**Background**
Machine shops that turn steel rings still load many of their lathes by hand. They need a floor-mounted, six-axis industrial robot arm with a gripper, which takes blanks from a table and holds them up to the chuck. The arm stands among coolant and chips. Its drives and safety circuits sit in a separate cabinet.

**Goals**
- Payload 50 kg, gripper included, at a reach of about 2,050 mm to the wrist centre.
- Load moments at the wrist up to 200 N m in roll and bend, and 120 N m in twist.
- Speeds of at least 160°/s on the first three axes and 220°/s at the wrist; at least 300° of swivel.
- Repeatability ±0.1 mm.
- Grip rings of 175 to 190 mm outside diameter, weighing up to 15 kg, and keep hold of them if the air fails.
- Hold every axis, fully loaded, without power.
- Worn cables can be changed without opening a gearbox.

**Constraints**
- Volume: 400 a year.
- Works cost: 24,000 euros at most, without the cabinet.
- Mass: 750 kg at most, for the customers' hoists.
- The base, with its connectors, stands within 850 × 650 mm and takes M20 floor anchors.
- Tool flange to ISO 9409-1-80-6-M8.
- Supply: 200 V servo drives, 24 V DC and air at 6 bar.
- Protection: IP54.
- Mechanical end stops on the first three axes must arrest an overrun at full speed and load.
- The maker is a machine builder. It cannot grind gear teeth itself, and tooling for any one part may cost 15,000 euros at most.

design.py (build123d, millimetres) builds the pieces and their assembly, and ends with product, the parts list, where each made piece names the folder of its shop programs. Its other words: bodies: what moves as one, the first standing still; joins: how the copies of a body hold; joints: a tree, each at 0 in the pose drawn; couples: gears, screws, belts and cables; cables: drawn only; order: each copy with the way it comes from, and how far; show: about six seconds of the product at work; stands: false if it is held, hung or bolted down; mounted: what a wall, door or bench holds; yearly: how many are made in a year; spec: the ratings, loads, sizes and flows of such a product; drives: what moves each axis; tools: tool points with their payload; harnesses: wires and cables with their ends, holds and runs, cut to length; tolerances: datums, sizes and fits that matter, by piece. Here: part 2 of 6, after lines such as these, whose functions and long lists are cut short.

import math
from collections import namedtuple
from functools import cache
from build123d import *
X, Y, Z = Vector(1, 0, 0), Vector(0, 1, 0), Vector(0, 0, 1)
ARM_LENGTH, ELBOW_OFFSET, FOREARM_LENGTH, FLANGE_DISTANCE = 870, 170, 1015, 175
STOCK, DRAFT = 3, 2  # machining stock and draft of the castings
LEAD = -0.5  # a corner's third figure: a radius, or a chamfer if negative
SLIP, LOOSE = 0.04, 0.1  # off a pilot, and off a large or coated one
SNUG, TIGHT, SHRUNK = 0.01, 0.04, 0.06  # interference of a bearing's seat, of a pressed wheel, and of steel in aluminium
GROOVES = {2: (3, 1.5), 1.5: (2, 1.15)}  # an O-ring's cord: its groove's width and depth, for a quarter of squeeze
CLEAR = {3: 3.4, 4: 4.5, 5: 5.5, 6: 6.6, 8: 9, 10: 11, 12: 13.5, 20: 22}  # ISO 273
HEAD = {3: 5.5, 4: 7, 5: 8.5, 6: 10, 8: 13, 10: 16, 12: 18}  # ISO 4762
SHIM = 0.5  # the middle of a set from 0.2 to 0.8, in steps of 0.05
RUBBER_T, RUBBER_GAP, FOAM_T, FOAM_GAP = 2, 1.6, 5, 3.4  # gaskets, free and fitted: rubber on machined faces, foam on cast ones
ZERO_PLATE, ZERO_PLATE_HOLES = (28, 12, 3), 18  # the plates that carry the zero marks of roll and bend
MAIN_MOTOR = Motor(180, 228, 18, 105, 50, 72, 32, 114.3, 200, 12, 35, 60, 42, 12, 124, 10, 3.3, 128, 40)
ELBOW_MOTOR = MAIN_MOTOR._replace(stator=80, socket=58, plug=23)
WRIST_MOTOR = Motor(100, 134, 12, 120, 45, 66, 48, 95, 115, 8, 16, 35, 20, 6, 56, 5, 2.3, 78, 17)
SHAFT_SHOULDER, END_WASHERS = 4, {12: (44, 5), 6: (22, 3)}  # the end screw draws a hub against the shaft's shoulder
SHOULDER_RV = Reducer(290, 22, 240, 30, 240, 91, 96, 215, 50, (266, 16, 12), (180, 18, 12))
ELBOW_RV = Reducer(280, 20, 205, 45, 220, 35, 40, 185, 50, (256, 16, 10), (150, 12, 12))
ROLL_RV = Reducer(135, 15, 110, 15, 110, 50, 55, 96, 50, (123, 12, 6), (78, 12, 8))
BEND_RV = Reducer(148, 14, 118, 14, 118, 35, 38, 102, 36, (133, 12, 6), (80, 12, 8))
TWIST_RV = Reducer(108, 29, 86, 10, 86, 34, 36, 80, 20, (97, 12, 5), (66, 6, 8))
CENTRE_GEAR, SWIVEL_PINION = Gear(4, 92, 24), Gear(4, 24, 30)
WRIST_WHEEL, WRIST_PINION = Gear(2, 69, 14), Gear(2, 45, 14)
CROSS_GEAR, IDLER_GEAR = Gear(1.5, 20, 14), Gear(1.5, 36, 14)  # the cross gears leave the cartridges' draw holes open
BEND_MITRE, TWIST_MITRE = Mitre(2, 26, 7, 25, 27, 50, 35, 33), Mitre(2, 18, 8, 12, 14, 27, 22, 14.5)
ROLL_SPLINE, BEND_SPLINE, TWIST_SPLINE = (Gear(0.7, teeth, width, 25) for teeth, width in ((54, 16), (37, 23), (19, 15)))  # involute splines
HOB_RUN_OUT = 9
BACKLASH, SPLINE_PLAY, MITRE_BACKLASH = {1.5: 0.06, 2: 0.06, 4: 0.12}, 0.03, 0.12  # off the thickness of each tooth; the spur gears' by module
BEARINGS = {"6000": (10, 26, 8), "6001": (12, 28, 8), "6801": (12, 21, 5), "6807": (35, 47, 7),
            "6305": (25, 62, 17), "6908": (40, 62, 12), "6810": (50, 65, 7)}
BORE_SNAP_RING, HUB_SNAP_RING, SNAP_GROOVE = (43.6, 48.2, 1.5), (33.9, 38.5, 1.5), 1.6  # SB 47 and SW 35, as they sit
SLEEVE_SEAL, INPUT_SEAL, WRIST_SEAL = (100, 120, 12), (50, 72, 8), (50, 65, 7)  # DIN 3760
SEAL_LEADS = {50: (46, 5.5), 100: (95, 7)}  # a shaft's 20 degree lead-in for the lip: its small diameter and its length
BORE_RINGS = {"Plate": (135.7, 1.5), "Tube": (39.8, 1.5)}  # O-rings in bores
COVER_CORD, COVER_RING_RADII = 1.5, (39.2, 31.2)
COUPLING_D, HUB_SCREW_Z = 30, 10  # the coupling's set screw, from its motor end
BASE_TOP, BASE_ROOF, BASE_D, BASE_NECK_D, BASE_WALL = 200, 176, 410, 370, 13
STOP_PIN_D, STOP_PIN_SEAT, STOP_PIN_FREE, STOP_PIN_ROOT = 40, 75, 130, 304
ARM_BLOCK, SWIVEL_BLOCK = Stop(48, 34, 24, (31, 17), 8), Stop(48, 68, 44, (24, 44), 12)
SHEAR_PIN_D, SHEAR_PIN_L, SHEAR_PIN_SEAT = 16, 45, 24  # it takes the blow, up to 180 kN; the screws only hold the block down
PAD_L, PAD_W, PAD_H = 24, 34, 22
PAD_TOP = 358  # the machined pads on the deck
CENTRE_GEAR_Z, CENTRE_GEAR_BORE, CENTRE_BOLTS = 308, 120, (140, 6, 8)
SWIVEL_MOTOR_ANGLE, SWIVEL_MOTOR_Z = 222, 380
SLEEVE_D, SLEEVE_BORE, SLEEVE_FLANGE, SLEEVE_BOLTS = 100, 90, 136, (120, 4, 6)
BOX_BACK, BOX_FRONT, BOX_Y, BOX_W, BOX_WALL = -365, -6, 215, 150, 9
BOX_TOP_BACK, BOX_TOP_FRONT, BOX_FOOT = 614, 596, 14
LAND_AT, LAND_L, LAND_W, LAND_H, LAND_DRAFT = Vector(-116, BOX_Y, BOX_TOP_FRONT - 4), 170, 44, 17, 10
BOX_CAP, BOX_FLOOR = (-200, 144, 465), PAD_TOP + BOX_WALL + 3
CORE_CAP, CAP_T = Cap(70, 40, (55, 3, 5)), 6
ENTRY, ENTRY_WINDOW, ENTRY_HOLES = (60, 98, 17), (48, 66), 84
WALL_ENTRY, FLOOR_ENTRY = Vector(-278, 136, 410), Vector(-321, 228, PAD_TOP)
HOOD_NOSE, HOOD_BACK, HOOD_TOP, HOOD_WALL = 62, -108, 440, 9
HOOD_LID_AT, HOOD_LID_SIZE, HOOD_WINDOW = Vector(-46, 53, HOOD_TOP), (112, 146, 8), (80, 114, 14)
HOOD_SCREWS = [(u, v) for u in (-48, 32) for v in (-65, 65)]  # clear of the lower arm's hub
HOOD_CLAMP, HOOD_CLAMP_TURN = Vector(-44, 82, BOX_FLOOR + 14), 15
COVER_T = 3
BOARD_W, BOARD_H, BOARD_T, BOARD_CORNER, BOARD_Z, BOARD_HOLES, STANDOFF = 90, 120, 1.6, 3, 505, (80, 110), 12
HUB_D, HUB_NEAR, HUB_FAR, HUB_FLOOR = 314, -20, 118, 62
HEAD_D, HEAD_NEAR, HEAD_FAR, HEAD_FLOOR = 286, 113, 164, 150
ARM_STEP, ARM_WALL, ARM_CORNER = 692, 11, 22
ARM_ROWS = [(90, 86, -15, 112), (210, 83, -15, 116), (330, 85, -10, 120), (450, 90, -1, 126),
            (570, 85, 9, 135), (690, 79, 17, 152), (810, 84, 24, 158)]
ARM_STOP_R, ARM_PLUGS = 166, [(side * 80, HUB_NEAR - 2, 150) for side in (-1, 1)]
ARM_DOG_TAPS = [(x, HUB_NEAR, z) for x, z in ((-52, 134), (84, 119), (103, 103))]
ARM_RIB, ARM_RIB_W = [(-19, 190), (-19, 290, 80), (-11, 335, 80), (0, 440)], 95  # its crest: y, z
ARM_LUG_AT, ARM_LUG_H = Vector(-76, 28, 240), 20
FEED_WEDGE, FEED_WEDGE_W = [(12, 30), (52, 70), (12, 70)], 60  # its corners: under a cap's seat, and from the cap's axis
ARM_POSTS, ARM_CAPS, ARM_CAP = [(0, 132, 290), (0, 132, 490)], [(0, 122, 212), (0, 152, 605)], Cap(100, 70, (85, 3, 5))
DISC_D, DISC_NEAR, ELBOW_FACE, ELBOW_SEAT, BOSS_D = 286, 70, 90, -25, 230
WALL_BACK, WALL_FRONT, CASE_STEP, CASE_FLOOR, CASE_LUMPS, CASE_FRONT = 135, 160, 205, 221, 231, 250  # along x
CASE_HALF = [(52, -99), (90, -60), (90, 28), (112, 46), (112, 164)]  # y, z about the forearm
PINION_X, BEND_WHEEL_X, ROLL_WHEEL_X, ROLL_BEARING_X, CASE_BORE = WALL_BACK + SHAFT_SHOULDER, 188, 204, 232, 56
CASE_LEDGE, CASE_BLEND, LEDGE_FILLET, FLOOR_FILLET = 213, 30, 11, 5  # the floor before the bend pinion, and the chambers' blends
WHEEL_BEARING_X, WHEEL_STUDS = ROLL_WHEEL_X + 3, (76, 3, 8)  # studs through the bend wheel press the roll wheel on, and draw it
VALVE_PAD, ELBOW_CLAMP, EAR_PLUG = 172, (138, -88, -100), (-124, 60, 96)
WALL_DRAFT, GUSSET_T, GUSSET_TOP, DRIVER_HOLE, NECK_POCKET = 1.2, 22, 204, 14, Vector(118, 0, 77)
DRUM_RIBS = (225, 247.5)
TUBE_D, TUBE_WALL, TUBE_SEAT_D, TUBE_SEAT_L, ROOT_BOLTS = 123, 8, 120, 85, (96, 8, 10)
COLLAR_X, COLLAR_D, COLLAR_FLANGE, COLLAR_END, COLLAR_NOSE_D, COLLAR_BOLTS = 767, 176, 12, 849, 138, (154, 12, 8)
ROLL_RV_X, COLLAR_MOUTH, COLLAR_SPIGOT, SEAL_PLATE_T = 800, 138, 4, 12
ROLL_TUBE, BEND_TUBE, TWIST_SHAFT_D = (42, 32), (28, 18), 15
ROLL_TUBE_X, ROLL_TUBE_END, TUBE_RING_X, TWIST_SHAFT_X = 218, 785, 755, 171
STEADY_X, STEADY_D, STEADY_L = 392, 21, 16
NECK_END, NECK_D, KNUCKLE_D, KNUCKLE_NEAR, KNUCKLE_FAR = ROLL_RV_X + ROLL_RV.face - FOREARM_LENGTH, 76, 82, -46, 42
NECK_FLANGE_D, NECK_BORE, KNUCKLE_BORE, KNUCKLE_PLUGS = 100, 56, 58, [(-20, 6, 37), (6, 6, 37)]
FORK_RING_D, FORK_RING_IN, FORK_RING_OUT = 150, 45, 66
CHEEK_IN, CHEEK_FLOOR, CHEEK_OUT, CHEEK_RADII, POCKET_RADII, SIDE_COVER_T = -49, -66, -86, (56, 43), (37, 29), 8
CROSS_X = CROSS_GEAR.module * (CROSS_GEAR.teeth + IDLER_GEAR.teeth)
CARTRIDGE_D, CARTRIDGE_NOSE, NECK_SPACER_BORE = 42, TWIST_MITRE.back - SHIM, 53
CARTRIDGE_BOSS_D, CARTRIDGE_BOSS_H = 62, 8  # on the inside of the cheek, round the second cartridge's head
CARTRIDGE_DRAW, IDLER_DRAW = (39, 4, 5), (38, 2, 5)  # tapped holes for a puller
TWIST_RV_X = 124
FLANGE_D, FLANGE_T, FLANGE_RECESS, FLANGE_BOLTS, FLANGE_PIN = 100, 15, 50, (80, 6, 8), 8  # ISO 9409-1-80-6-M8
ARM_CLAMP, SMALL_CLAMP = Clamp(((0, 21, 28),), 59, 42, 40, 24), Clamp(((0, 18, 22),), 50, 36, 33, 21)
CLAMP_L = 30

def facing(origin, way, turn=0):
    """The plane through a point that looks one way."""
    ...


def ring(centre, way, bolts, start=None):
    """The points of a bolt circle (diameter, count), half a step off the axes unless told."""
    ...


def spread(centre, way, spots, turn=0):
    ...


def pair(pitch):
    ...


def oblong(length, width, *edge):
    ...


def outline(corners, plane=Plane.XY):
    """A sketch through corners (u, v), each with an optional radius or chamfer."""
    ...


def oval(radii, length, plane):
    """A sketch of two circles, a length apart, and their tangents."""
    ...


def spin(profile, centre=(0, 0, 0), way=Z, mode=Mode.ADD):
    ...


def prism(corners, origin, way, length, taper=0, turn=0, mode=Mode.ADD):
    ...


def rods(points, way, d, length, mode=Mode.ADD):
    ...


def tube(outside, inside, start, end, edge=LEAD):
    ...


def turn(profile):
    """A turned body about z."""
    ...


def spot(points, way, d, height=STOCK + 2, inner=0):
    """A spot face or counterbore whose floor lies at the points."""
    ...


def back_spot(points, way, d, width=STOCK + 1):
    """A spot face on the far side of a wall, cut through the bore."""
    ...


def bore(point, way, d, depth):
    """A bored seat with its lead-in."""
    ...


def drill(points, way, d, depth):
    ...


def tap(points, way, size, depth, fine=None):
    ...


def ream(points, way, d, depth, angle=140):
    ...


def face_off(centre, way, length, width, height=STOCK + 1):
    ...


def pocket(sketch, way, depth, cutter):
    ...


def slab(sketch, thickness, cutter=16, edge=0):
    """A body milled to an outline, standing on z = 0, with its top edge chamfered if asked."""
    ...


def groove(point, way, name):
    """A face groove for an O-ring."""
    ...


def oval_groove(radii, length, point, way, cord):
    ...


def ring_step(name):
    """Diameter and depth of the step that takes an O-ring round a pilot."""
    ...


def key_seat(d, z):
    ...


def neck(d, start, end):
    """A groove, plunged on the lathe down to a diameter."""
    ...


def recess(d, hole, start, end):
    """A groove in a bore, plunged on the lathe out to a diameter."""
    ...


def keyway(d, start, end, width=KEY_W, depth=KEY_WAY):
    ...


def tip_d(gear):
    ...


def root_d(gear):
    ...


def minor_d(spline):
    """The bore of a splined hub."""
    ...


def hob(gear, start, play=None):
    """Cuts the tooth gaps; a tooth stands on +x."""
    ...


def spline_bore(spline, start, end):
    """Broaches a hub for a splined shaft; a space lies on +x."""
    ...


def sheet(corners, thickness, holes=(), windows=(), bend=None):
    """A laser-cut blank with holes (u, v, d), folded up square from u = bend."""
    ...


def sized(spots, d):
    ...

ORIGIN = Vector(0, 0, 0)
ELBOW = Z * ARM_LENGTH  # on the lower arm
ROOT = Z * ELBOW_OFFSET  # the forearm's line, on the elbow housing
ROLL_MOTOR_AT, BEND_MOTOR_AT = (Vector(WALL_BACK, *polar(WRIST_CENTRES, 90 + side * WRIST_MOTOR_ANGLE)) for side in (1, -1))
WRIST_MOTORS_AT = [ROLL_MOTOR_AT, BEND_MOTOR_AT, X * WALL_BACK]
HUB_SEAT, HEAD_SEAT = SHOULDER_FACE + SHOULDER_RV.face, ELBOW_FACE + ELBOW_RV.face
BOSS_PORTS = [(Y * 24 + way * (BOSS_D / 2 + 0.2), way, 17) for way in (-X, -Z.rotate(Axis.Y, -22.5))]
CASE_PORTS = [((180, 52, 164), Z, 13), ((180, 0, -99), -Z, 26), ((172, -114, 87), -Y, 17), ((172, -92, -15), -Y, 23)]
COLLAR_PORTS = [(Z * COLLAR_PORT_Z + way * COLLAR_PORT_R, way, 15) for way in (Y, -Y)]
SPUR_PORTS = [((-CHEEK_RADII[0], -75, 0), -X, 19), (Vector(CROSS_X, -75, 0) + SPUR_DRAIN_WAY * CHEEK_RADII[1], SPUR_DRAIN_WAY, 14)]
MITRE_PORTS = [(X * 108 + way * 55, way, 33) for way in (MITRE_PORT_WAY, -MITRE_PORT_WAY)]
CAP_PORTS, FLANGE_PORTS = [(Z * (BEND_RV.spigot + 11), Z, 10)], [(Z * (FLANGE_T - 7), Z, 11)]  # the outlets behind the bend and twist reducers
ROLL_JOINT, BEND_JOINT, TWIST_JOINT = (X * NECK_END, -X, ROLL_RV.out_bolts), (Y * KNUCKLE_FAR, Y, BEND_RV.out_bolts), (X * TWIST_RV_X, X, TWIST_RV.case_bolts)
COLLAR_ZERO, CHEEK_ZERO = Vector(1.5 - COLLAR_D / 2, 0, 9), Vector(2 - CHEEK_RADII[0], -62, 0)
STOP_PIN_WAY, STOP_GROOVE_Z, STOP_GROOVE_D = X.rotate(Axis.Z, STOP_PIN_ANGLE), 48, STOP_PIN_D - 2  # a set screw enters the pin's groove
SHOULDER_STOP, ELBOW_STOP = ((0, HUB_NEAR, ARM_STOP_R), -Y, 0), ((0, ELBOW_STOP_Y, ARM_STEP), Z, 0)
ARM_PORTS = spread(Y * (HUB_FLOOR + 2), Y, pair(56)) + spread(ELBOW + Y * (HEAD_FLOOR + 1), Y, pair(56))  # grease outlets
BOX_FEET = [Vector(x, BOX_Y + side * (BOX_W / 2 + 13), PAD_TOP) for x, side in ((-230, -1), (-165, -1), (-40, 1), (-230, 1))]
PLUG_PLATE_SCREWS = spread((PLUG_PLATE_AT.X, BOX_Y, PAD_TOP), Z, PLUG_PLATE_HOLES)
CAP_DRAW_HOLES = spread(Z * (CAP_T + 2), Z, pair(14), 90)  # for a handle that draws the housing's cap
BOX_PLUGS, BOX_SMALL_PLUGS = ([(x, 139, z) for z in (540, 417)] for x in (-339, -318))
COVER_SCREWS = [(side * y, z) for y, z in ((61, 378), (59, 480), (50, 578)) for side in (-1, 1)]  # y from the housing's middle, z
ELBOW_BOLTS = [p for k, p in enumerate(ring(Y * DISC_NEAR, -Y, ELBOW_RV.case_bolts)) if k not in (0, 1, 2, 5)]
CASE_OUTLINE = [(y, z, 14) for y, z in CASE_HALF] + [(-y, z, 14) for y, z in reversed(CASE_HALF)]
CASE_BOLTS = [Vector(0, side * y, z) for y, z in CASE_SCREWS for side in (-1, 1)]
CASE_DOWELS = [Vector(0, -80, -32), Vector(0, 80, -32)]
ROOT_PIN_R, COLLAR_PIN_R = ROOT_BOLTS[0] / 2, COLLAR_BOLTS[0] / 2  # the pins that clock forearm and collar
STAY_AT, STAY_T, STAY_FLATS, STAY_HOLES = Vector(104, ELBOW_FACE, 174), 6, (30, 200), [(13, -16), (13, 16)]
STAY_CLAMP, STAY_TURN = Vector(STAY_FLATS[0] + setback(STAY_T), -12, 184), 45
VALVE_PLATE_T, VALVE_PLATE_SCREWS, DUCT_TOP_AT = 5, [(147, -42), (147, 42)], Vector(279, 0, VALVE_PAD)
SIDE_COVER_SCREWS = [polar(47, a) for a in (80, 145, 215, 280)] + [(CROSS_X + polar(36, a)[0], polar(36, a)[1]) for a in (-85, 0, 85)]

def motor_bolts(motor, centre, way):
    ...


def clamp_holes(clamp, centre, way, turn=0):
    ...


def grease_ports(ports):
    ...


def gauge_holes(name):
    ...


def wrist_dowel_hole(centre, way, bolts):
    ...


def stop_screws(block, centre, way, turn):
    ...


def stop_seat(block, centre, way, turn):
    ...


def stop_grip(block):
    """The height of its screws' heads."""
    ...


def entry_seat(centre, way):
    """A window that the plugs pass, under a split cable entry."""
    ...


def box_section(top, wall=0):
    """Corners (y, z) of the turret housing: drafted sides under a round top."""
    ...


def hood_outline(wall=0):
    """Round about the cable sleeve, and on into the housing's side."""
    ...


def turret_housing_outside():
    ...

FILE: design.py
@cache
def turret_housing_room():
    with BuildPart() as room:
        loft([outline(box_section(top, BOX_WALL), facing((x, BOX_Y, 0), X)) for x, top in ((BOX_BACK + 18, BOX_TOP_BACK - 1), (BOX_FRONT - 10, BOX_TOP_FRONT))])
        prism(box_section(BOX_TOP_BACK, 20), (BOX_BACK - 10, BOX_Y, 0), X, 35)
        prism(oblong(LAND_L - 2 * BOX_WALL, LAND_W - 2 * BOX_WALL, 8), LAND_AT - Z * BOX_WALL, Z, LAND_H, LAND_DRAFT)  # the land is hollow underneath
        fillet(room.edges(Select.LAST).group_by(Axis.Z)[-1], 3)
        prism(hood_outline(HOOD_WALL), Z * BOX_FLOOR, Z, HOOD_TOP - HOOD_WALL - BOX_FLOOR, DRAFT)
        prism(oblong(ARM_CLAMP.width + 4, CLAMP_L + 4, 6), (HOOD_CLAMP.X, HOOD_CLAMP.Y, BOX_FLOOR), Z, HOOD_CLAMP.Z - BOX_FLOOR, DRAFT, HOOD_CLAMP_TURN, Mode.SUBTRACT)
        prism(oblong(*HOOD_WINDOW), HOOD_LID_AT - Z * (HOOD_WALL + 1), Z, HOOD_WALL + 6)
        rods([Z * (PAD_TOP - 10)], Z, SLEEVE_D + 2, BOX_FLOOR - PAD_TOP + 12)
    return room.part


def make_turret_housing():
    with BuildPart() as housing:
        add(turret_housing_outside())
        add(turret_housing_room(), mode=Mode.SUBTRACT)
        face_off((-152, BOX_Y, PAD_TOP), -Z, 440, BOX_W + 60)
        face_off((-23, 24, PAD_TOP + FOAM_GAP), -Z, 176, 176, STOCK + FOAM_GAP + 1)
        face_off((-80, BOX_Y + 135, PAD_TOP + 1), -Z, 110, 63, STOCK + 2)
        drill(BOX_FEET, -Z, CLEAR[10], BOX_FOOT + 2)
        drill(PLUG_PLATE_SCREWS, -Z, CLEAR[6], BOX_FLOOR - PAD_TOP + 2)
        entry_seat(FLOOR_ENTRY, -Z)
        pocket(outline(oblong(ENTRY[0] + 4, ENTRY[1] + 24, 9), facing(WALL_ENTRY - Y * 5, -Y)), -Y, 5, 16)
        entry_seat(WALL_ENTRY, -Y)
        tap(clamp_holes(ARM_CLAMP, HOOD_CLAMP, Z, HOOD_CLAMP_TURN), Z, 6, 15)
        tap(spread(HOOD_LID_AT, Z, HOOD_SCREWS), Z, 5, 12)
        face_off((BOX_BACK, BOX_Y, 485), -X, BOX_W + 4, 270)
        tap(spread((BOX_BACK, BOX_Y, 0), X, COVER_SCREWS), -X, 6, 14)
        spot([BOX_CAP], -Y, CORE_CAP.d + 2)
        bore(BOX_CAP, -Y, CORE_CAP.hole, 10)
        groove(Vector(BOX_CAP), -Y, "Housing")
        tap(ring(BOX_CAP, -Y, CORE_CAP.bolts), -Y, 5, 10)
        spot(BOX_PLUGS, -Y, 20)
        tap(BOX_PLUGS, -Y, 8, 18)
        spot(BOX_SMALL_PLUGS, -Y, 14, 8)
        tap(BOX_SMALL_PLUGS, -Y, 6, 17)
    return housing.part


# ================================================================ Lower arm
def arm_sections(wall=0):
    """Box sections that lean in from the parting line."""
    sections = []
    for height, half, near, far in ARM_ROWS:
        w, lean, corner = half - wall, half * math.tan(math.radians(DRAFT)), ARM_CORNER - wall
        near, far = near + wall, far - wall
        sections.append(outline([(0, near, 200), (w, near + lean, corner), (w, far - lean, corner), (0, far, 200),
                                 (-w, far - lean, corner), (-w, near + lean, corner)], Plane.XY.offset(height)))
    return sections


def arm_rib(width, corner):
    rib = extrude(outline([*ARM_RIB, (12, 440), (12, 190)], facing(X * -width / 2, X)), width, dir=X, mode=Mode.PRIVATE).solid()
    return rib.fillet(corner, [edge for edge in rib.edges() if abs(edge.center().X) > 1 and edge.center().Y < 0])


@cache
def lower_arm_outside():
    with BuildPart() as body:
        loft(arm_sections())
        prism(oblong(300, 200), (0, HEAD_NEAR - 100, ARM_STEP), Z, 200, mode=Mode.SUBTRACT)
        prism([(-60, 625), (-113, 645, 10), (-116, 800), (-60, 800)], Y * 138, -Y, 76)  # rear boss
        rods([ELBOW + Y * HEAD_NEAR], -Y, 2 * (ARM_LENGTH - ARM_STEP) - 1, 100, Mode.SUBTRACT)
        spin([(0, HUB_NEAR), (HUB_D, HUB_NEAR, 5), (HUB_D, HUB_FAR, 12), (0, HUB_FAR)], way=Y)
        spin([(0, HEAD_NEAR - STOCK), (HEAD_D, HEAD_NEAR - STOCK), (HEAD_D, HEAD_FAR, 26), (0, HEAD_FAR)], ELBOW, Y)
        prism([(-125, -48), (-158, -14, 6), (-158, 14, 3), (-125, 24)], ELBOW + Y * 150, -Y, 18)  # nib on the head's rim
        # The stop's sector, with a boss for a plug at each end
        prism([(-105, 100), (-112, 166, 24), (-40, 199, 150), (40, 199, 150), (112, 166, 24), (105, 100)], Y * (HUB_NEAR + 26), -Y, 26)
        for plug in ARM_PLUGS:
            spin([(0, 0), (42, 0, 2), (48, 8), (0, 8)], plug, Y)
        add(arm_rib(ARM_RIB_W, 8))
        prism(oblong(34, 50, 8), ARM_LUG_AT, -X, ARM_LUG_H, 8)  # lug on the rear face
        for post in ARM_POSTS:
            spin([(0, -22), (46, -22), (34, STOCK), (0, STOCK)], post, Y)
        for cap in ARM_CAPS:
            spin([(0, -22), (ARM_CAP.d + 16, -22), (ARM_CAP.d + 2, STOCK), (0, STOCK)], cap, Y)
    return body.part


@cache
def lower_arm_room():
    with BuildPart() as room:
        loft(arm_sections(ARM_WALL))
        with Locations(Y * ARM_WALL):  # the core follows the rib
            add(arm_rib(ARM_RIB_W - 16, 3))
        prism(oblong(300, 400), Z * (ARM_STEP - 34), Z, 200, mode=Mode.SUBTRACT)
        rods([Y * -50], Y, HUB_D - 6, 200, Mode.SUBTRACT)
        prism(oblong(ARM_BLOCK.length + 16, ARM_BLOCK.width + 16, 10), SHOULDER_STOP[0], Y, SHEAR_PIN_SEAT + 11, mode=Mode.SUBTRACT)  # leaves metal behind the stop
        for (_, y, z), side in zip(ARM_CAPS, (-1, 1)):  # wedges of metal feed the caps' rims from the hub and from the step
            prism([(y - under, z + side * out) for under, out in FEED_WEDGE], X * -FEED_WEDGE_W / 2, X, FEED_WEDGE_W, mode=Mode.SUBTRACT)
        rods([Vector(cap) - Y * 40 for cap in ARM_CAPS], Y, ARM_CAP.hole - 2 * STOCK, 55)  # the core's two necks, one near each end
        spin([(0, HUB_NEAR - 10), (SHOULDER_RV.barrel_d + 16, HUB_NEAR - 10), (SHOULDER_RV.barrel_d + 12, HUB_SEAT - 6, 3),
              (110, HUB_SEAT - 6), (100, HUB_SEAT + 6, 3), (0, HUB_SEAT + 6)], way=Y)
        spin([(0, HUB_FLOOR + 2), (HUB_D - 60, HUB_FLOOR + 2, 16), (HUB_D - 36, HUB_FAR + 10), (0, HUB_FAR + 10)], way=Y)
        spin([(0, HEAD_NEAR - 10), (ELBOW_RV.barrel_d + 10, HEAD_NEAR - 10), (ELBOW_RV.barrel_d + 8, HEAD_SEAT - 6),
              (110, HEAD_SEAT - 6), (100, HEAD_SEAT + 6, 3), (0, HEAD_SEAT + 6)], ELBOW, Y)
        spin([(0, HEAD_FLOOR + 1), (186, HEAD_FLOOR + 1, 5), (200, HEAD_FAR + 10), (0, HEAD_FAR + 10)], ELBOW, Y)
    return room.part


def make_lower_arm():
    with BuildPart() as arm:
        add(lower_arm_outside())
        add(lower_arm_room(), mode=Mode.SUBTRACT)
        tap(ARM_PORTS, Y, 8, 23)
        for end, centre, seat, floor, reducer in (("Hub", ORIGIN, HUB_SEAT, HUB_FLOOR, SHOULDER_RV), ("Head", ELBOW, HEAD_SEAT, HEAD_FLOOR, ELBOW_RV)):
            spot([centre + Y * (seat - 3)], -Y, reducer.barrel_d + 5)
            bore(centre + Y * (seat - 3), -Y, reducer.carrier_d, 3)
            groove(centre + Y * seat, -Y, end)
            drill(ring(centre + Y * seat, Y, reducer.out_bolts), -Y, CLEAR[12], floor - seat + 3)
            spot(ring(centre + Y * floor, Y, reducer.out_bolts), Y, 20)
        spot([ELBOW + Y * HEAD_NEAR], -Y, HEAD_D + 4)  # beside the elbow reducer's flange
        stop_seat(ARM_BLOCK, *SHOULDER_STOP)
        tap(ARM_DOG_TAPS, -Y, 10, 16)
        spot([Vector(plug) + Y * 8 for plug in ARM_PLUGS], -Y, 24, 9)
        spot(ARM_POSTS, Y, 40)
        tap(ARM_POSTS, Y, 10, 18)
        for cap in ARM_CAPS:
            spot([cap], Y, ARM_CAP.d + 8)
            bore(cap, Y, ARM_CAP.hole, 30)
            tap(ring(cap, Y, ARM_CAP.bolts), Y, 5, 9)
        stop_seat(ARM_BLOCK, *ELBOW_STOP)
        gauge_holes("Lower arm")
    return arm.part


# ================================================================ Elbow housing and gear case
def drawn_out(corners, end):
    """A part of the elbow housing, drafted from its parting at the reducer's face."""
    prism(corners, Y * ELBOW_FACE, -Y, ELBOW_FACE - end, WALL_DRAFT)


def motor_wall():
    """It is cast without its openings, and tapers in its machining stock from the parting to both edges."""
    (side, shoulder), (edge, top), slope = CASE_HALF[2], CASE_HALF[-1], math.tan(math.radians(WALL_DRAFT))
    pad, swell = VALVE_PAD + 2, slope * (ELBOW_FACE + edge)
    stock = [(2, -edge), (2 + swell, ELBOW_FACE), (1 + swell, edge)]
    with BuildPart() as wall:
        prism([(side, shoulder), (*CASE_HALF[3], 14), (edge, pad + 2, 4), (side, pad + slope * (side + 55)), (-55, pad), (-57, top + slope * (edge - 57)),
               *[(-y, z, 14) for y, z in reversed(CASE_HALF)], (side, CASE_HALF[0][1] - swell)], ROOT + X * (WALL_BACK - 10), X, WALL_FRONT - WALL_BACK + 20)
        prism([(WALL_FRONT + x, y) for x, y in stock] + [(WALL_BACK - x, y) for x, y in reversed(stock)], ORIGIN, Z, 400, mode=Mode.INTERSECT)
    return wall.part


@cache
def elbow_housing_outside():
    apron = ELBOW_CLAMP[1] - STOCK
    with BuildPart() as body:
        # A web between the elbow motor and the twist motor ties the apron to the drum
        drawn_out([(40, 92), (140, 92), (140, 118), (40, 118)], apron)
        prism([(30, -18), (78, -18, 12), (122, apron + 2), (150, apron + 2), (150, apron - 1), (30, apron - 1)], ORIGIN, Z, 130, mode=Mode.SUBTRACT)
        spin([(0, ELBOW_SEAT - STOCK), (BOSS_D - 2, ELBOW_SEAT - STOCK), (BOSS_D + 2, DISC_NEAR - 1, 2), (DISC_D - 1, DISC_NEAR - 1, 4),
              (DISC_D, ELBOW_FACE), (DISC_D - 1, ELBOW_FACE + STOCK), (0, ELBOW_FACE + STOCK)], way=Y)
        for angle in DRUM_RIBS:
            loft([outline([(106, -half), (crest, -half, 3), (crest, half, 3), (106, half)], facing(Y * y, -Y, angle)) for y, crest, half in ((DISC_NEAR, 138, 8), (12, 113, 5))])
        add(motor_wall())
        # The neck under the motor wall, its apron beside the elbow motor, and the gusset from the wall's far edge to the disc
        drawn_out([(38, 80), (100, -30), (159, 34, 20), (159, 118.5), (38, 118.5, 8)], -20)
        drawn_out([(104, 74, 20), (124, 36, 8), (158, 42, 10), (158, 117.5), (104, 117.5)], apron)
        drawn_out([(-30, 100), (150, 100), (150, GUSSET_TOP), (84, GUSSET_TOP, 30), (-30, 138)], ELBOW_FACE - GUSSET_T)
        # Lifting ear with its ledge, and the two stop lugs with their buttresses
        drawn_out([(-100, 20), (-140, 28, 20), (-165, 61, 16), (-139, 103, 16), (-86, 150, 8), (-20, 110)], 56)
        drawn_out([(-134, 44, 5), (-90, 38), (-60, 85), (-122, 85, 5)], 44)
        for corners, angle, end in (([(105, -10), (173, -10, 4), (173, 10, 4), (150, 10, 20), (105, 43)], 121, 26), ([(105, -37), (172, -15, 4), (172, 0), (105, 0)], 121, 36),
                                    ([(105, -10), (173, -10, 4), (173, 20, 6), (157, 46), (105, 46)], 0, 19)):
            prism(corners, Y * ELBOW_FACE, -Y, ELBOW_FACE - end, DRAFT, angle)
    return body.part


@cache
def elbow_housing_room():
    hollow, hole = ELBOW_RV.spigot_d - 2 * STOCK, INPUT_SEAL[1] - 8
    with BuildPart() as room:
        spin([(0, ELBOW_SEAT - 10), (hole - 2, ELBOW_SEAT - 10), (hole, ELBOW_SEAT + 28), (hollow - 4, ELBOW_SEAT + 28, 10),
              (hollow, ELBOW_FACE + 10), (0, ELBOW_FACE + 10)], way=Y)
        spin([(0, -6), (28, -6, 10), (34, ELBOW_FACE + 10), (0, ELBOW_FACE + 10)], NECK_POCKET, Y)
    return room.part

def make_elbow_housing():
    with BuildPart() as housing:
        add(elbow_housing_outside())
        add(elbow_housing_room(), mode=Mode.SUBTRACT)
        spot([Y * ELBOW_FACE], Y, DISC_D + 4)
        bore(Y * ELBOW_FACE, Y, ELBOW_RV.spigot_d, ELBOW_RV.spigot + 1)
        spot([Y * ELBOW_SEAT], -Y, BOSS_D + 4)
        bore(Y * ELBOW_SEAT, -Y, ELBOW_MOTOR.pilot, 5)
        bore(Y * (ELBOW_SEAT + 5), -Y, INPUT_SEAL[1], 14)
        tap(motor_bolts(ELBOW_MOTOR, Y * ELBOW_SEAT, -Y), -Y, 12, 20)
        spot(ELBOW_BOLTS, -Y, 22, 28)
        drill([p + Y * (ELBOW_FACE - DISC_NEAR) for p in ELBOW_BOLTS], Y, CLEAR[10], 21)
        drill([(-144, 56, 62)], -Y, 16, 34)
        spot([EAR_PLUG], -Y, 16)
        tap([EAR_PLUG], -Y, 8, 11)
        grease_ports(BOSS_PORTS)
        gauge_holes("Elbow housing")
        clamp = ROOT + Vector(ELBOW_CLAMP)
        spot([clamp], -Y, 64)
        tap(clamp_holes(SMALL_CLAMP, clamp, -Y, 90), -Y, 6, 15)
        front, wall = ROOT + X * WALL_FRONT, WALL_FRONT - WALL_BACK
        face_off(front + Z * 37, X, 230, 286, 8)
        tap([front + p for p in CASE_BOLTS], X, 8, 18)
        ream([front + p for p in CASE_DOWELS], X, 8, 11)
        mouths = [ROOT + at + X * wall for at in WRIST_MOTORS_AT]
        for mouth in mouths:
            bore(mouth, X, WRIST_MOTOR.pilot, wall + 7)
        back_spot([ROOT + at for at in WRIST_MOTORS_AT], X, WRIST_MOTOR.corner + 1, 7)
        drill([ROOT + motor_bolts(WRIST_MOTOR, X * -124, X)[3]], -X, DRIVER_HOLE, 90)  # lets a driver through the stop lug to the twist motor's screw
        tap([p for at in WRIST_MOTORS_AT for p in motor_bolts(WRIST_MOTOR, ROOT + at, X)], -X, 8, 16)  # blind, as grease lies behind
        tap(spread(STAY_AT, Y, STAY_HOLES, STAY_TURN), Y, 8, 16)
        face_off(ROOT + Vector(147, 28, VALVE_PAD), Z, 44, 174, 6)
        tap(spread(ROOT + Z * VALVE_PAD, Z, VALVE_PLATE_SCREWS), Z, 6, 15)
    return housing.part


def lobes(diameters, blend, x):
    """A sketch of circles round the three wrist motors' axes, blended into each other."""
    with BuildSketch(facing(X * x, X)) as sketch:
        for at, d in zip(WRIST_MOTORS_AT, diameters):
            with Locations((at.Y, at.Z)):
                Circle(d / 2)
        for low, high, radius in ((70, 85, 3), (20, 60, blend)):
            fillet(sketch.vertices().filter_by_position(Axis.Y, low, high), radius)
    return sketch.sketch


@cache
def gear_case_outside():
    with BuildPart() as body:
        prism(CASE_OUTLINE, X * (WALL_FRONT - STOCK), X, CASE_STEP + 1 - WALL_FRONT + STOCK, DRAFT)
        fillet(body.faces().sort_by(Axis.X)[-1].edges(), 3)
        for (_, y, z), _, _ in CASE_PORTS[2:]:  # pads round the plugs in its side
            prism(oblong(17, 44, 5), (WALL_FRONT - STOCK, y + 8.5, z), X, 38, DRAFT)
        spin([(0, CASE_STEP), (162, CASE_STEP), (160, CASE_LUMPS + 4, 5), (148, CASE_LUMPS + 4), (147, CASE_FRONT - 4, 5),
              (131, CASE_FRONT - 4, 2), (130, CASE_FRONT + STOCK), (0, CASE_FRONT + STOCK)], way=X)
        for at in WRIST_MOTORS_AT[:2]:
            spin([(0, CASE_STEP - 6), (112, CASE_STEP - 6), (109, CASE_LUMPS, 10), (0, CASE_LUMPS)], at - X * WALL_BACK, X)
        prism(oblong(30, 62, 8), (CASE_STEP, 0, 98), X, CASE_LUMPS - CASE_STEP - 3, DRAFT)  # fills the nooks between the three
        extrude(lobes((102, 102, 158), 100, CASE_STEP - 6), CASE_LUMPS - CASE_STEP + 2, dir=X)  # blends them at the sides
    return body.part


@cache
def gear_case_room():
    """Three chambers up to the ledge; those of the roll pinion and the wheels go on to the floor."""
    mouth, pinion_room, wheel_room = WALL_FRONT - 10, tip_d(WRIST_PINION) + 6, tip_d(WRIST_WHEEL) + 6
    with BuildPart() as room:
        with BuildSketch(facing(X * mouth, X)) as roll_pair:
            Circle(wheel_room / 2)
            with Locations((ROLL_MOTOR_AT.Y, ROLL_MOTOR_AT.Z)):
                Circle(pinion_room / 2)
            fillet(roll_pair.vertices().filter_by_position(Axis.Y, 20, 85), CASE_BLEND)
        extrude(amount=CASE_FLOOR - mouth)
        fillet(room.faces().sort_by(Axis.X)[-1].edges(), FLOOR_FILLET)
        chambers = extrude(lobes((pinion_room, pinion_room, wheel_room), CASE_BLEND, mouth), CASE_LEDGE - mouth, dir=X, mode=Mode.PRIVATE).solid()
        add(chambers.fillet(LEDGE_FILLET, chambers.faces().sort_by(Axis.X)[-1].edges()))
        prism(oblong(70, 70), (mouth, 0, 85), X, CASE_LEDGE - mouth)
        rods([X * WALL_FRONT], X, CASE_BORE - 2 * STOCK, 100)
    return room.part


def make_gear_case():
    with BuildPart() as case:
        add(gear_case_outside())
        add(gear_case_room(), mode=Mode.SUBTRACT)
        back = X * WALL_FRONT
        face_off(back + Z * 31, -X, 230, 266)
        drill([back + p for p in CASE_BOLTS], -X, CLEAR[8], CASE_STEP - WALL_FRONT + 2)
        ream([back + p for p in CASE_DOWELS], -X, 8, 11)
        heads = ring(X * (CASE_FRONT - 18), X, ROOT_BOLTS)
        spot(heads, -X, 22, 12)
        drill(heads, -X, CLEAR[10], 22)
        spot([X * CASE_FRONT], X, 136)
        shoulder = ROLL_BEARING_X - 0.2  # the forearm's pilot shuts the bearing in
        bore(X * CASE_FRONT, X, BEARINGS["6908"][1], CASE_FRONT - shoulder)
        bore(X * shoulder, X, CASE_BORE, shoulder - CASE_FLOOR + 1)
        groove(X * CASE_FRONT, X, "Root")
        ream([(CASE_FRONT, ROOT_PIN_R, 0)], X, 8, 9)
        grease_ports(CASE_PORTS)
        spot([X * CASE_STEP + p for p in CASE_BOLTS], X, 17)
    return case.part


# ================================================================ Forearm
def forearm_profile():
    length, pilot = COLLAR_X - CASE_FRONT, BEARINGS["6908"][1] - SLIP
    inside, spigot = TUBE_D - 2 * TUBE_WALL, COLLAR_MOUTH - SLIP
    return [(54, -6), (pilot, -6, LEAD), (pilot, 0), (TUBE_SEAT_D, 0, LEAD), (TUBE_SEAT_D, TUBE_SEAT_L), (TUBE_D, TUBE_SEAT_L + 3),
            (TUBE_D, length - 90, 200), (130, length - 40, 3), (134, length - 36, 3), (134, length - COLLAR_FLANGE, 1.2), (COLLAR_D, length - COLLAR_FLANGE), (COLLAR_D, length, LEAD),
            (spigot, length), (spigot, length + COLLAR_SPIGOT, LEAD), (118, length + COLLAR_SPIGOT), (118, length - 30), (inside, length - 90), (inside, 30, 6), (54, 30)]


def make_forearm():
    with BuildPart() as forearm:
        turn(forearm_profile())
        tap(ring(ORIGIN, Z, ROOT_BOLTS), -Z, 10, 23)
        ream([X * ROOT_PIN_R], -Z, 8, 9)
        ream([(COLLAR_PIN_R, 0, COLLAR_X - CASE_FRONT)], Z, 8, 8.5)
        drill(ring(Z * (COLLAR_X - CASE_FRONT), Z, COLLAR_BOLTS), Z, CLEAR[8], COLLAR_FLANGE + 1)
    return forearm.part


def make_collar():
    length, seat, (step_d, step) = COLLAR_END - COLLAR_X, ROLL_RV_X + ROLL_RV.flange - COLLAR_X, ring_step("Collar")
    room, ledge = ROLL_RV.flange_d + 0.4, COLLAR_SPIGOT + SEAL_PLATE_T + LOOSE
    with BuildPart() as collar:
        turn([(COLLAR_MOUTH, step, LEAD), (step_d, step), (step_d, 0), (COLLAR_D, 0, LEAD), (COLLAR_D, 16, 3), (166, 21), (163, 32), (COLLAR_NOSE_D, length, 8),
              (ROLL_RV.barrel_d, length, LEAD), (ROLL_RV.barrel_d, seat, LEAD), (room, seat), (room, ledge), (COLLAR_MOUTH, ledge)])
        tap(ring(ORIGIN, Z, COLLAR_BOLTS), -Z, 8, 19)
        tap(ring(Z * seat, Z, ROLL_RV.case_bolts), -Z, 6, 17)
        ream([X * COLLAR_PIN_R], -Z, 8, 9)
        grease_ports(COLLAR_PORTS)
        pocket(outline(oblong(24, 46, 7), facing(COLLAR_ZERO + Vector(-2, 0, 5.5), -X, 90)), -X, 2, 12)
        tap(spread(COLLAR_ZERO, -X, pair(ZERO_PLATE_HOLES)), -X, 3, 6)
        gauge_holes("Collar")
    return collar.part


def make_seal_plate():
    """The back wall of the roll reducer's grease chamber; the forearm's spigot shuts it into the collar."""
    (floor, cord), (_, seat, width) = BORE_RINGS["Plate"], INPUT_SEAL
    rim, step = COLLAR_MOUTH - SLIP, GROOVES[cord][0]
    with BuildPart() as plate:
        turn([(60, 0, LEAD), (floor, 0), (floor, step), (rim, step), (rim, SEAL_PLATE_T, -0.3), (seat, SEAL_PLATE_T, -1),
              (seat, SEAL_PLATE_T - width - 1), (60, SEAL_PLATE_T - width - 1)])
    return plate.part


# ================================================================ Wrist
@cache
def wrist_body_outside():
    with BuildPart() as body:
        spin([(0, KNUCKLE_NEAR - STOCK), (KNUCKLE_D - 12, KNUCKLE_NEAR - STOCK), (KNUCKLE_D, KNUCKLE_NEAR + 5, 4), (KNUCKLE_D, 15, 3), (104, 18, 4),
              (104, KNUCKLE_FAR + STOCK), (0, KNUCKLE_FAR + STOCK)], way=Y)
        spin([(0, NECK_END - STOCK), (NECK_FLANGE_D, NECK_END - STOCK), (NECK_FLANGE_D, NECK_END + 28, 8), (NECK_D, NECK_END + 44, 20), (NECK_D, 0), (0, 0)], way=X)
    return body.part


@cache
def wrist_body_room():
    with BuildPart() as room:
        spin([(0, KNUCKLE_NEAR - 10), (CARTRIDGE_D - 5, KNUCKLE_NEAR - 10), (CARTRIDGE_D - 5, -31), (61, -31, 2), (61, 12), (KNUCKLE_BORE - 5, 16),
              (KNUCKLE_BORE - 5, KNUCKLE_FAR + 10), (0, KNUCKLE_FAR + 10)], way=Y)
        spin([(0, NECK_END - 14), (57, NECK_END - 14), (57, -BEND_MITRE.back - STOCK), (NECK_BORE - 5, -BEND_MITRE.back - STOCK), (NECK_BORE - 5, -46),
              (63, -44), (63, -14), (0, -14)], way=X)
    return room.part


def make_wrist_body():
    with BuildPart() as body:
        add(wrist_body_outside())
        add(wrist_body_room(), mode=Mode.SUBTRACT)
        spot([Y * KNUCKLE_FAR], Y, 108)
        groove(Y * KNUCKLE_FAR, Y, "Knuckle")
        bore(Y * KNUCKLE_FAR, Y, KNUCKLE_BORE, 30)
        tap(ring(Y * KNUCKLE_FAR, Y, BEND_RV.out_bolts), Y, 8, 21)
        wrist_dowel_hole(*BEND_JOINT)
        spot([Y * KNUCKLE_NEAR], -Y, KNUCKLE_D)
        bore(Y * KNUCKLE_NEAR, -Y, CARTRIDGE_D, 17)
        spot([X * NECK_END], -X, NECK_FLANGE_D + 4)
        groove(X * NECK_END, -X, "Neck")
        bore(X * NECK_END, -X, BEARINGS["6305"][1], -NECK_END - BEND_MITRE.back)
        spot([X * (5.5 - BEND_MITRE.back)], -X, NECK_BORE, 5.5)
        tap(ring(X * NECK_END, X, ROLL_RV.out_bolts), -X, 8, 20)
        wrist_dowel_hole(*ROLL_JOINT)
        gauge_holes("Wrist body")
        spot(KNUCKLE_PLUGS, Z, 16, 6)
        tap(KNUCKLE_PLUGS, Z, 8, 13)
    return body.part


@cache
def tilting_housing_outside():
    with BuildPart() as body:
        extrude(oval(CHEEK_RADII, CROSS_X, facing(Y * CHEEK_IN, -Y)), CHEEK_IN - CHEEK_OUT + STOCK, dir=-Y)
        fillet(body.faces().sort_by(Axis.Y)[-1].edges(), 6)
        prism(oblong(24, 40), CHEEK_ZERO + Y * 5, -X, 4, mode=Mode.SUBTRACT)
        web = extrude(oval((FORK_RING_D / 2 - 3, 42), 66, facing(Y * (FORK_RING_IN + 1), Y)), 18, dir=Y, mode=Mode.PRIVATE).solid()
        add(web.fillet(6, web.faces().sort_by(Axis.Y)[-1].edges()))
        spin([(0, FORK_RING_IN), (FORK_RING_D, FORK_RING_IN, 4), (FORK_RING_D, FORK_RING_OUT + STOCK), (0, FORK_RING_OUT + STOCK)], way=Y)
        # The bridge is a wedge, to pass the neck at full bend
        prism([(56, -9, 12), (88, -46, 8), (104, -46, 6), (104, 46, 6), (88, 46, 8), (56, 9, 12)], Y * 56, -Y, 116)
        spin([(0, -2), (CARTRIDGE_BOSS_D, -2), (CARTRIDGE_BOSS_D, CARTRIDGE_BOSS_H, 3), (0, CARTRIDGE_BOSS_H)], (CROSS_X, CHEEK_IN, 0), Y)
        spin([(0, 90), (70, 90), (TWIST_RV.flange_d + 2, 100, 8), (TWIST_RV.flange_d + 2, TWIST_RV_X + STOCK), (0, TWIST_RV_X + STOCK)], way=X)
    return body.part


@cache
def tilting_housing_room():
    with BuildPart() as room:
        extrude(oval([r - STOCK for r in POCKET_RADII], CROSS_X, facing(Y * (CHEEK_FLOOR - STOCK), -Y)), 30, dir=-Y)
        rods([Y * (CHEEK_IN + 2)], -Y, WRIST_SEAL[1] - 2 * STOCK, 30)
        rods([Y * (FORK_RING_IN - 2)], Y, BEND_RV.barrel_d - 2 * STOCK, 35)
        spin([(0, CHEEK_OUT), (CARTRIDGE_D - 5, CHEEK_OUT), (CARTRIDGE_D - 5, -28), (CARTRIDGE_D + 1, -26), (CARTRIDGE_D + 1, 24, 4), (0, 24)], X * CROSS_X, Y)
        rods([X * (CROSS_X + 6)], X, 46, 50)
    return room.part


def make_tilting_housing():
    with BuildPart() as housing:
        add(tilting_housing_outside())
        add(tilting_housing_room(), mode=Mode.SUBTRACT)
        face_off((36, CHEEK_OUT, 0), -Y, 190, 118)
        pocket(oval(POCKET_RADII, CROSS_X, facing(Y * CHEEK_OUT, -Y)), -Y, CHEEK_FLOOR - CHEEK_OUT, 16)
        oval_groove(COVER_RING_RADII, CROSS_X, Y * CHEEK_OUT, -Y, COVER_CORD)
        bore(Y * CHEEK_FLOOR, -Y, WRIST_SEAL[1] + SLIP, 18)  # room for the bearing's retaining compound
        grease_ports(SPUR_PORTS + MITRE_PORTS)
        gauge_holes("Tilting housing")
        tap(spread(CHEEK_ZERO, -X, pair(ZERO_PLATE_HOLES), 90), -X, 3, 6)
        spot([(CROSS_X, KNUCKLE_NEAR, 0)], -Y, 52, 21)
        bore((CROSS_X, KNUCKLE_NEAR, 0), -Y, CARTRIDGE_D, 21)
        ream([(CROSS_X / 2, CHEEK_FLOOR, 0)], -Y, 10, 12)
        tap(spread(Y * CHEEK_OUT, -Y, SIDE_COVER_SCREWS), -Y, 5, 11)
        spot([Y * FORK_RING_OUT], Y, FORK_RING_D + 4)
        bore(Y * FORK_RING_OUT, Y, BEND_RV.barrel_d, 23)
        tap(ring(Y * FORK_RING_OUT, Y, BEND_RV.case_bolts), Y, 6, 16)
        spot([X * TWIST_RV_X], X, TWIST_RV.flange_d + 4)
        bore(X * TWIST_RV_X, X, TWIST_RV.spigot_d, TWIST_RV.spigot + 1)
        tap(ring(X * TWIST_RV_X, X, TWIST_RV.case_bolts), X, 5, 13)
        wrist_dowel_hole(*TWIST_JOINT)
    return housing.part


def make_bend_cap():
    depth, (step_d, step) = BEND_RV.spigot + 1, ring_step("Cap")
    with BuildPart() as cap:
        turn([(0, depth), (BEND_RV.spigot_d, depth), (BEND_RV.spigot_d, step, LEAD), (step_d, step), (step_d, 0),
              (FORK_RING_D, 0, LEAD), (FORK_RING_D, depth + 5, 4), (30, depth + 5), (20, depth + 10), (0, depth + 10)])
        grease_ports(CAP_PORTS)
        heads = ring(Z * 12, Z, BEND_RV.case_bolts)
        spot(heads, Z, 11, 9)
        drill(heads, Z, CLEAR[6], 13)
    return cap.part


def make_side_cover():
    with BuildPart() as cover:
        slab(oval([r - 1 for r in CHEEK_RADII], CROSS_X, Plane.XY), SIDE_COVER_T, edge=1)
        pocket(oval([r - 3 for r in POCKET_RADII], CROSS_X, Plane.XY.offset(SIDE_COVER_T)), Z, 1, 20)
        heads = spread(Z * 3, Z, SIDE_COVER_SCREWS)
        spot(heads, Z, 9, 6)
        drill(heads, Z, CLEAR[5], 4)
    return cover.part


def make_tool_flange():
    with BuildPart() as flange:
        turn([(0, -3), (30 - SLIP, -3, LEAD), (30 - SLIP, 0), (FLANGE_D, 0, -1), (FLANGE_D, FLANGE_T, -1),
              (FLANGE_RECESS, FLANGE_T, LEAD), (FLANGE_RECESS, FLANGE_T - 7), (0, FLANGE_T - 7)])
        heads = ring(Z * 6, Z, TWIST_RV.out_bolts, 90)[1:]
        spot(heads, Z, 14, 10)
        drill(heads, Z, CLEAR[8], 7)
        tap(ring(Z * FLANGE_T, Z, FLANGE_BOLTS, 0), Z, 8, FLANGE_T + 3)
        ream([(0, FLANGE_BOLTS[0] / 2, FLANGE_T)], Z, FLANGE_PIN, 9)
        grease_ports(FLANGE_PORTS)
        groove(ORIGIN, -Z, "Flange")
        gauge_holes("Tool flange")
    return flange.part


# ================================================================ Gears and shafts
def make_centre_gear():
    top = Z * CENTRE_GEAR.width
    with BuildPart() as gear:
        spin(tube(tip_d(CENTRE_GEAR) + 4, CENTRE_GEAR_BORE - 4, 0, CENTRE_GEAR.width, 0))
        spot([ORIGIN], Z, tip_d(CENTRE_GEAR) + 44, CENTRE_GEAR.width + 1, inner=tip_d(CENTRE_GEAR))
        for floor, way in ((top - Z * 6, Z), (Z * 6, -Z)):  # the web lies in the middle, so that the quench does not dish it
            spot([floor], way, 330, 7, inner=170)
        bore(top, Z, CENTRE_GEAR_BORE, CENTRE_GEAR.width)
        drill(ring(top, Z, CENTRE_BOLTS), Z, CLEAR[8], CENTRE_GEAR.width + 1)
        hob(CENTRE_GEAR, 0)
    return gear.part


def hub_seat(motor):
    """From the shaft's shoulder to the face under the end washer, just past the shaft's end."""
    return motor.shaft + 1 - SHAFT_SHOULDER


def motor_pinion(motor, gear, hub_d, hub):
    """A press fit on the keyed shaft. It is drawn on by the shaft's end thread, which spares the motor's bearings."""
    seat, hole, well = hub_seat(motor), motor.shaft_d - SNUG, END_WASHERS[motor.end_screw][0] + 1
    length, tip = hub + gear.width, tip_d(gear)
    with BuildPart() as pinion:
        turn([(hole, 0, LEAD), (hub_d, 0, -1), (hub_d, hub, 2), (tip, hub), (tip, length), (well, length, LEAD), (well, seat), (hole, seat)])
        keyway(motor.shaft_d, 0, seat, motor.key_w, motor.key_way)
        hob(gear, hub)
    return pinion.part


def make_swivel_pinion():
    middle = SWIVEL_MOTOR_Z - SHAFT_SHOULDER - CENTRE_GEAR_Z - CENTRE_GEAR.width / 2
    return motor_pinion(MAIN_MOTOR, SWIVEL_PINION, 56, middle - SWIVEL_PINION.width / 2)


def make_roll_pinion():
    return motor_pinion(WRIST_MOTOR, WRIST_PINION, 34, ROLL_WHEEL_X - PINION_X)


def make_bend_pinion():
    return motor_pinion(WRIST_MOTOR, WRIST_PINION, 34, BEND_WHEEL_X - PINION_X)


def make_roll_wheel():
    (_, seat, bearing_w), hole, mouth = BEARINGS["6807"], BEARINGS["6908"][0], WHEEL_BEARING_X - ROLL_WHEEL_X
    width, tip, length, depth = WRIST_WHEEL.width, tip_d(WRIST_WHEEL), ROLL_BEARING_X - ROLL_WHEEL_X, mouth + bearing_w
    with BuildPart() as wheel:
        turn([(seat - SNUG, 0, LEAD), (tip, 0), (tip, width), (52, width, 1), (52, length - 1.5, LEAD), (46, length - 1.5), (46, length),
              (hole - TIGHT, length, LEAD), (hole - TIGHT, width), (seat - 4, width), (seat - 4, depth), (seat - SNUG, depth)])
        recess(BORE_SNAP_RING[1], seat, mouth - SNAP_GROOVE, mouth)
        keyway(hole, width, length)
        tap(ring(ORIGIN, Z, WHEEL_STUDS), -Z, WHEEL_STUDS[2], width + 3)
        hob(WRIST_WHEEL, 0)
    return wheel.part


def make_bend_wheel():
    """Runs in a bearing of its own, between shoulders and snap rings, so that it keeps its place when the wrist is pushed in or drawn out."""
    hole, width, tip, shoulder = minor_d(BEND_SPLINE), WRIST_WHEEL.width, tip_d(WRIST_WHEEL), WHEEL_BEARING_X - BEND_WHEEL_X
    seat, beyond = BEARINGS["6807"][0] + SNUG, shoulder + BEARINGS["6807"][2]
    length = beyond + 3
    with BuildPart() as wheel:
        turn([(hole, 0, LEAD), (tip, 0), (tip, width), (38, width), (38, shoulder), (seat, shoulder), (seat, length, LEAD), (hole, length, -1.5)])
        neck(HUB_SNAP_RING[0], beyond, beyond + SNAP_GROOVE)
        spline_bore(BEND_SPLINE, 0, length)
        drill(ring(ORIGIN, Z, WHEEL_STUDS), -Z, CLEAR[12], width + 1)
        hob(WRIST_WHEEL, 0)
    return wheel.part


# Key seats under the pressed wheels of the three nested shafts: diameter, and distance from the elbow
MITRE_KEY, BEND_MITRE_KEY = (TWIST_MITRE.front + TWIST_MITRE.back) / 2, 42
ROLL_KEY, BEND_KEY = (BEARINGS["6908"][0], ROLL_TUBE_X + 7), (BEND_MITRE.bore, FOREARM_LENGTH - BEND_MITRE_KEY)
NOSE_KEY = (TWIST_MITRE.bore, FOREARM_LENGTH - MITRE_KEY)


def splined_end(spline, end, inward):
    """The teeth on a shaft's chamfered end, and the neck that the hob runs out in."""
    inner = end + inward * spline.width
    neck(round(root_d(spline) - 0.2, 1), *sorted((inner, inner + inward * HOB_RUN_OUT)))
    hob(spline, min(end, inner), SPLINE_PLAY)


def make_roll_tube():
    (outside, inside), seat, shoulder = ROLL_TUBE, BEARINGS["6908"][0], ROLL_BEARING_X + BEARINGS["6908"][2]
    tip, step, (floor, cord) = tip_d(ROLL_SPLINE), ROLL_TUBE_END - ROLL_SPLINE.width - HOB_RUN_OUT, BORE_RINGS["Tube"]
    with BuildPart() as shaft:
        turn([(inside, ROLL_TUBE_X), (seat + SNUG, ROLL_TUBE_X, LEAD), (seat + SNUG, shoulder), (outside, shoulder), (outside, step - 2),
              (tip, step), (tip, ROLL_TUBE_END, -1.5), (inside, ROLL_TUBE_END)])
        key_seat(*ROLL_KEY)
        neck(floor, *[TUBE_RING_X + u for u, _ in pair(GROOVES[cord][0])])
        splined_end(ROLL_SPLINE, ROLL_TUBE_END, -1)
    return shaft.part


def make_bend_tube():
    """Its nose is relieved, so that the pressed mitre gear does not pinch the bearing inside."""
    (outside, inside), seat, (_, nose_seat, nose_depth) = BEND_TUBE, BEND_MITRE.bore, BEARINGS["6801"]
    tip, step, hole = tip_d(BEND_SPLINE), BEND_WHEEL_X + BEND_SPLINE.width + HOB_RUN_OUT, nose_seat + SLIP / 2
    front, end = FOREARM_LENGTH - BEND_MITRE.back - BEARINGS["6305"][2], FOREARM_LENGTH - BEND_MITRE.front
    with BuildPart() as shaft:
        turn([(inside, BEND_WHEEL_X), (tip, BEND_WHEEL_X, -1.5), (tip, step), (outside, step + 2), (outside, front), (seat + SNUG, front), (seat + SNUG, end - 8),
              (seat - 0.2, end - 7), (seat - 0.2, end, LEAD), (hole, end, LEAD), (hole, end - nose_depth), (inside, end - nose_depth)])
        drill([Z * BEND_WHEEL_X], -Z, STEADY_D + 0.5, STEADY_X - BEND_WHEEL_X - 1)
        ream([Z * BEND_WHEEL_X], -Z, STEADY_D, STEADY_X + STEADY_L - BEND_WHEEL_X)
        key_seat(*BEND_KEY)
        splined_end(BEND_SPLINE, BEND_WHEEL_X, 1)
    return shaft.part


def make_twist_shaft():
    shoulder, end, nose = FOREARM_LENGTH - BEND_MITRE.front - BEARINGS["6801"][2], FOREARM_LENGTH - TWIST_MITRE.front + 1, TWIST_MITRE.bore + SNUG
    tip, step = tip_d(TWIST_SPLINE), TWIST_SHAFT_X + TWIST_SPLINE.width + HOB_RUN_OUT
    with BuildPart() as shaft:
        turn([(0, TWIST_SHAFT_X), (tip, TWIST_SHAFT_X, -1.5), (tip, step), (TWIST_SHAFT_D, step),
              (TWIST_SHAFT_D, shoulder - 4), (14, shoulder - 2), (14, shoulder), (nose, shoulder), (nose, end, LEAD), (0, end)])
        key_seat(*NOSE_KEY)
        splined_end(TWIST_SPLINE, TWIST_SHAFT_X, 1)
    return shaft.part


def make_coupling():
    """A press fit, drawn onto the twist motor up to the shoulder. Its keyway runs on through two of the spline's teeth."""
    length, seat, hole, minor = BEND_WHEEL_X - 2 - PINION_X, hub_seat(WRIST_MOTOR), WRIST_MOTOR.shaft_d - SNUG, minor_d(TWIST_SPLINE)
    with BuildPart() as coupling:
        turn([(hole, 0, LEAD), (COUPLING_D, 0, LEAD), (COUPLING_D, length, LEAD), (minor, length, -1.5), (minor, seat), (hole, seat)])
        spline_bore(TWIST_SPLINE, seat, length)
        keyway(WRIST_MOTOR.shaft_d, 0, length, WRIST_MOTOR.key_w, WRIST_MOTOR.key_way)
        tap([(0, COUPLING_D / 2, HUB_SCREW_Z)], Y, 6, 10)
    return coupling.part


def make_neck_spacer():
    """Clamps the neck bearing over a shim, and centres the wrist body on the roll reducer."""
    with BuildPart() as spacer:
        turn(tube(BEARINGS["6305"][1] - SLIP, NECK_SPACER_BORE, NECK_END - 4, -BEND_MITRE.back - BEARINGS["6305"][2] - SHIM))
    return spacer.part


def make_cartridge():
    """Carries a cross shaft; z runs out from the mitre gears' apex. The shim under its head sets the mesh, and is chosen with a
    slip-fit setting cartridge. It slides into the casting at 120 C, and a puller draws it by its own four threads."""
    seat, width, head, end = BEARINGS["6001"][1] + SLIP / 2, BEARINGS["6001"][2], WRIST_SEAL[0] + SNUG, -CHEEK_FLOOR
    shoulder = SHIM - KNUCKLE_NEAR
    with BuildPart() as cartridge:
        turn([(seat, CARTRIDGE_NOSE, LEAD), (CARTRIDGE_D + SHRUNK, CARTRIDGE_NOSE, -1), (CARTRIDGE_D + SHRUNK, shoulder), (head, shoulder), (head, end, -1),
              (seat, end, LEAD), (seat, end - width), (24, end - width), (24, CARTRIDGE_NOSE + width), (seat, CARTRIDGE_NOSE + width)])
        tap(ring(Z * end, Z, CARTRIDGE_DRAW), Z, CARTRIDGE_DRAW[2], 10)
    return cartridge.part


def make_cross_shaft():
    nose, start, tip = TWIST_MITRE.front - 1, 2 - CHEEK_FLOOR, tip_d(CROSS_GEAR)
    with BuildPart() as shaft:
        turn([(0, nose), (TWIST_MITRE.bore + SNUG, nose, LEAD), (TWIST_MITRE.bore + SNUG, -CHEEK_FLOOR), (16, -CHEEK_FLOOR), (16, start),
              (tip, start), (tip, start + CROSS_GEAR.width), (0, start + CROSS_GEAR.width)])
        key_seat(TWIST_MITRE.bore, MITRE_KEY)
        hob(CROSS_GEAR, start)
    return shaft.part


def make_idler():
    seat, width, tip = BEARINGS["6000"][1] - SNUG, IDLER_GEAR.width, tip_d(IDLER_GEAR)
    with BuildPart() as idler:
        turn([(22, 0), (tip, 0), (tip, width), (seat, width, LEAD), (seat, 3), (22, 3)])
        tap(ring(Z * width, Z, IDLER_DRAW), Z, IDLER_DRAW[2], 8)
        hob(IDLER_GEAR, 0)
    return idler.part


def make_idler_pin():
    """The side cover stands over its end, and keeps it in."""
    seat, end = BEARINGS["6000"][0], CHEEK_FLOOR - CHEEK_OUT - 0.3
    with BuildPart() as pin:
        turn([(0, -11), (seat + TIGHT / 2, -11, LEAD), (seat + TIGHT / 2, 0), (14, 0), (14, 5), (seat + SNUG, 5), (seat + SNUG, end, LEAD), (0, end)])
    return pin.part


def make_cable_sleeve():
    tip, lead = SEAL_LEADS[SLEEVE_D]
    with BuildPart() as sleeve:
        turn([(SLEEVE_BORE, BASE_ROOF - 8, 5), (SLEEVE_FLANGE, BASE_ROOF - 8, LEAD), (SLEEVE_FLANGE, BASE_ROOF), (SLEEVE_D - LOOSE, BASE_ROOF),
              (SLEEVE_D - LOOSE, PAD_TOP - lead), (tip, PAD_TOP), (SLEEVE_BORE, PAD_TOP, 2)])
        drill(ring(Z * (BASE_ROOF - 8), Z, SLEEVE_BOLTS), -Z, CLEAR[6], 9)
    return sleeve.part

# ================================================================ Stops, covers and guards
def stop_block(size):
    with BuildPart() as block:
        slab(outline(oblong(size.length, size.width, 1.5)), size.height)
        heads = stop_screws(size, Z * stop_grip(size), Z, 0)
        spot(heads, Z, HEAD[size.screw] + 1, size.screw + 2)
        drill(heads, Z, CLEAR[size.screw], stop_grip(size) + 1)
        ream([Z * size.height], Z, SHEAR_PIN_D, size.height + 1)
    return block.part


def make_stop_block():
    return stop_block(ARM_BLOCK)


def make_swivel_stop():
    return stop_block(SWIVEL_BLOCK)


def make_stop_pad():
    with BuildPart() as pad:
        Box(PAD_L, PAD_W, PAD_H)
    return pad.part


def make_stop_pin():
    with BuildPart() as pin:
        turn([(0, -STOP_PIN_FREE), (STOP_PIN_D, -STOP_PIN_FREE, -1), (STOP_PIN_D, -12), (STOP_PIN_D - SLIP, -10), (STOP_PIN_D - SLIP, STOP_PIN_SEAT, -1), (0, STOP_PIN_SEAT)])
        neck(STOP_GROOVE_D, *[STOP_GROOVE_Z + u for u, _ in pair(10.2)])
    return pin.part


def round_cap(size, draw_holes=()):
    with BuildPart() as cap:
        turn([(0, -4), (size.hole - 0.2, -4, LEAD), (size.hole - 0.2, 0), (size.d, 0), (size.d, CAP_T, -1.5), (size.hole - 4, CAP_T), (size.hole - 8, CAP_T + 2), (0, CAP_T + 2)])
        heads = ring(Z * 2, Z, size.bolts)
        spot(heads, Z, 9, 5)
        drill(heads, Z, CLEAR[5], 3)
        if draw_holes:
            tap(draw_holes, Z, 5, 7)
    return cap.part


def make_core_cap():
    return round_cap(CORE_CAP, CAP_DRAW_HOLES)


def make_arm_cap():
    return round_cap(ARM_CAP)


def make_zero_plate():
    """The notch in its edge is the mark."""
    length, width, thickness = ZERO_PLATE
    first, *others = oblong(length, width, 2)
    with BuildPart() as plate:
        sheet([first, (-1.5, -width / 2), (0, 2 - width / 2, 0.3), (1.5, -width / 2), *others], thickness, sized(pair(ZERO_PLATE_HOLES), CLEAR[3]))
    return plate.part


def cover_outline():
    return [(y, max(z, PAD_TOP), min(sum(edge), 30) or 4) for y, z, *edge in box_section(BOX_TOP_BACK)]


def make_end_cover():
    with BuildPart() as cover:
        sheet(cover_outline(), COVER_T, sized(COVER_SCREWS, CLEAR[6]) + [(y, BOARD_Z + z, CLEAR[3]) for y, z in oblong(*BOARD_HOLES)])
    return cover.part


def gasket(corners, thickness, holes, window):
    with BuildPart() as part:
        sheet(corners, thickness, holes, [window])
    return part.part


def make_cover_gasket():
    return gasket(cover_outline(), RUBBER_T, sized(COVER_SCREWS, CLEAR[6]), box_section(BOX_TOP_BACK, 20))
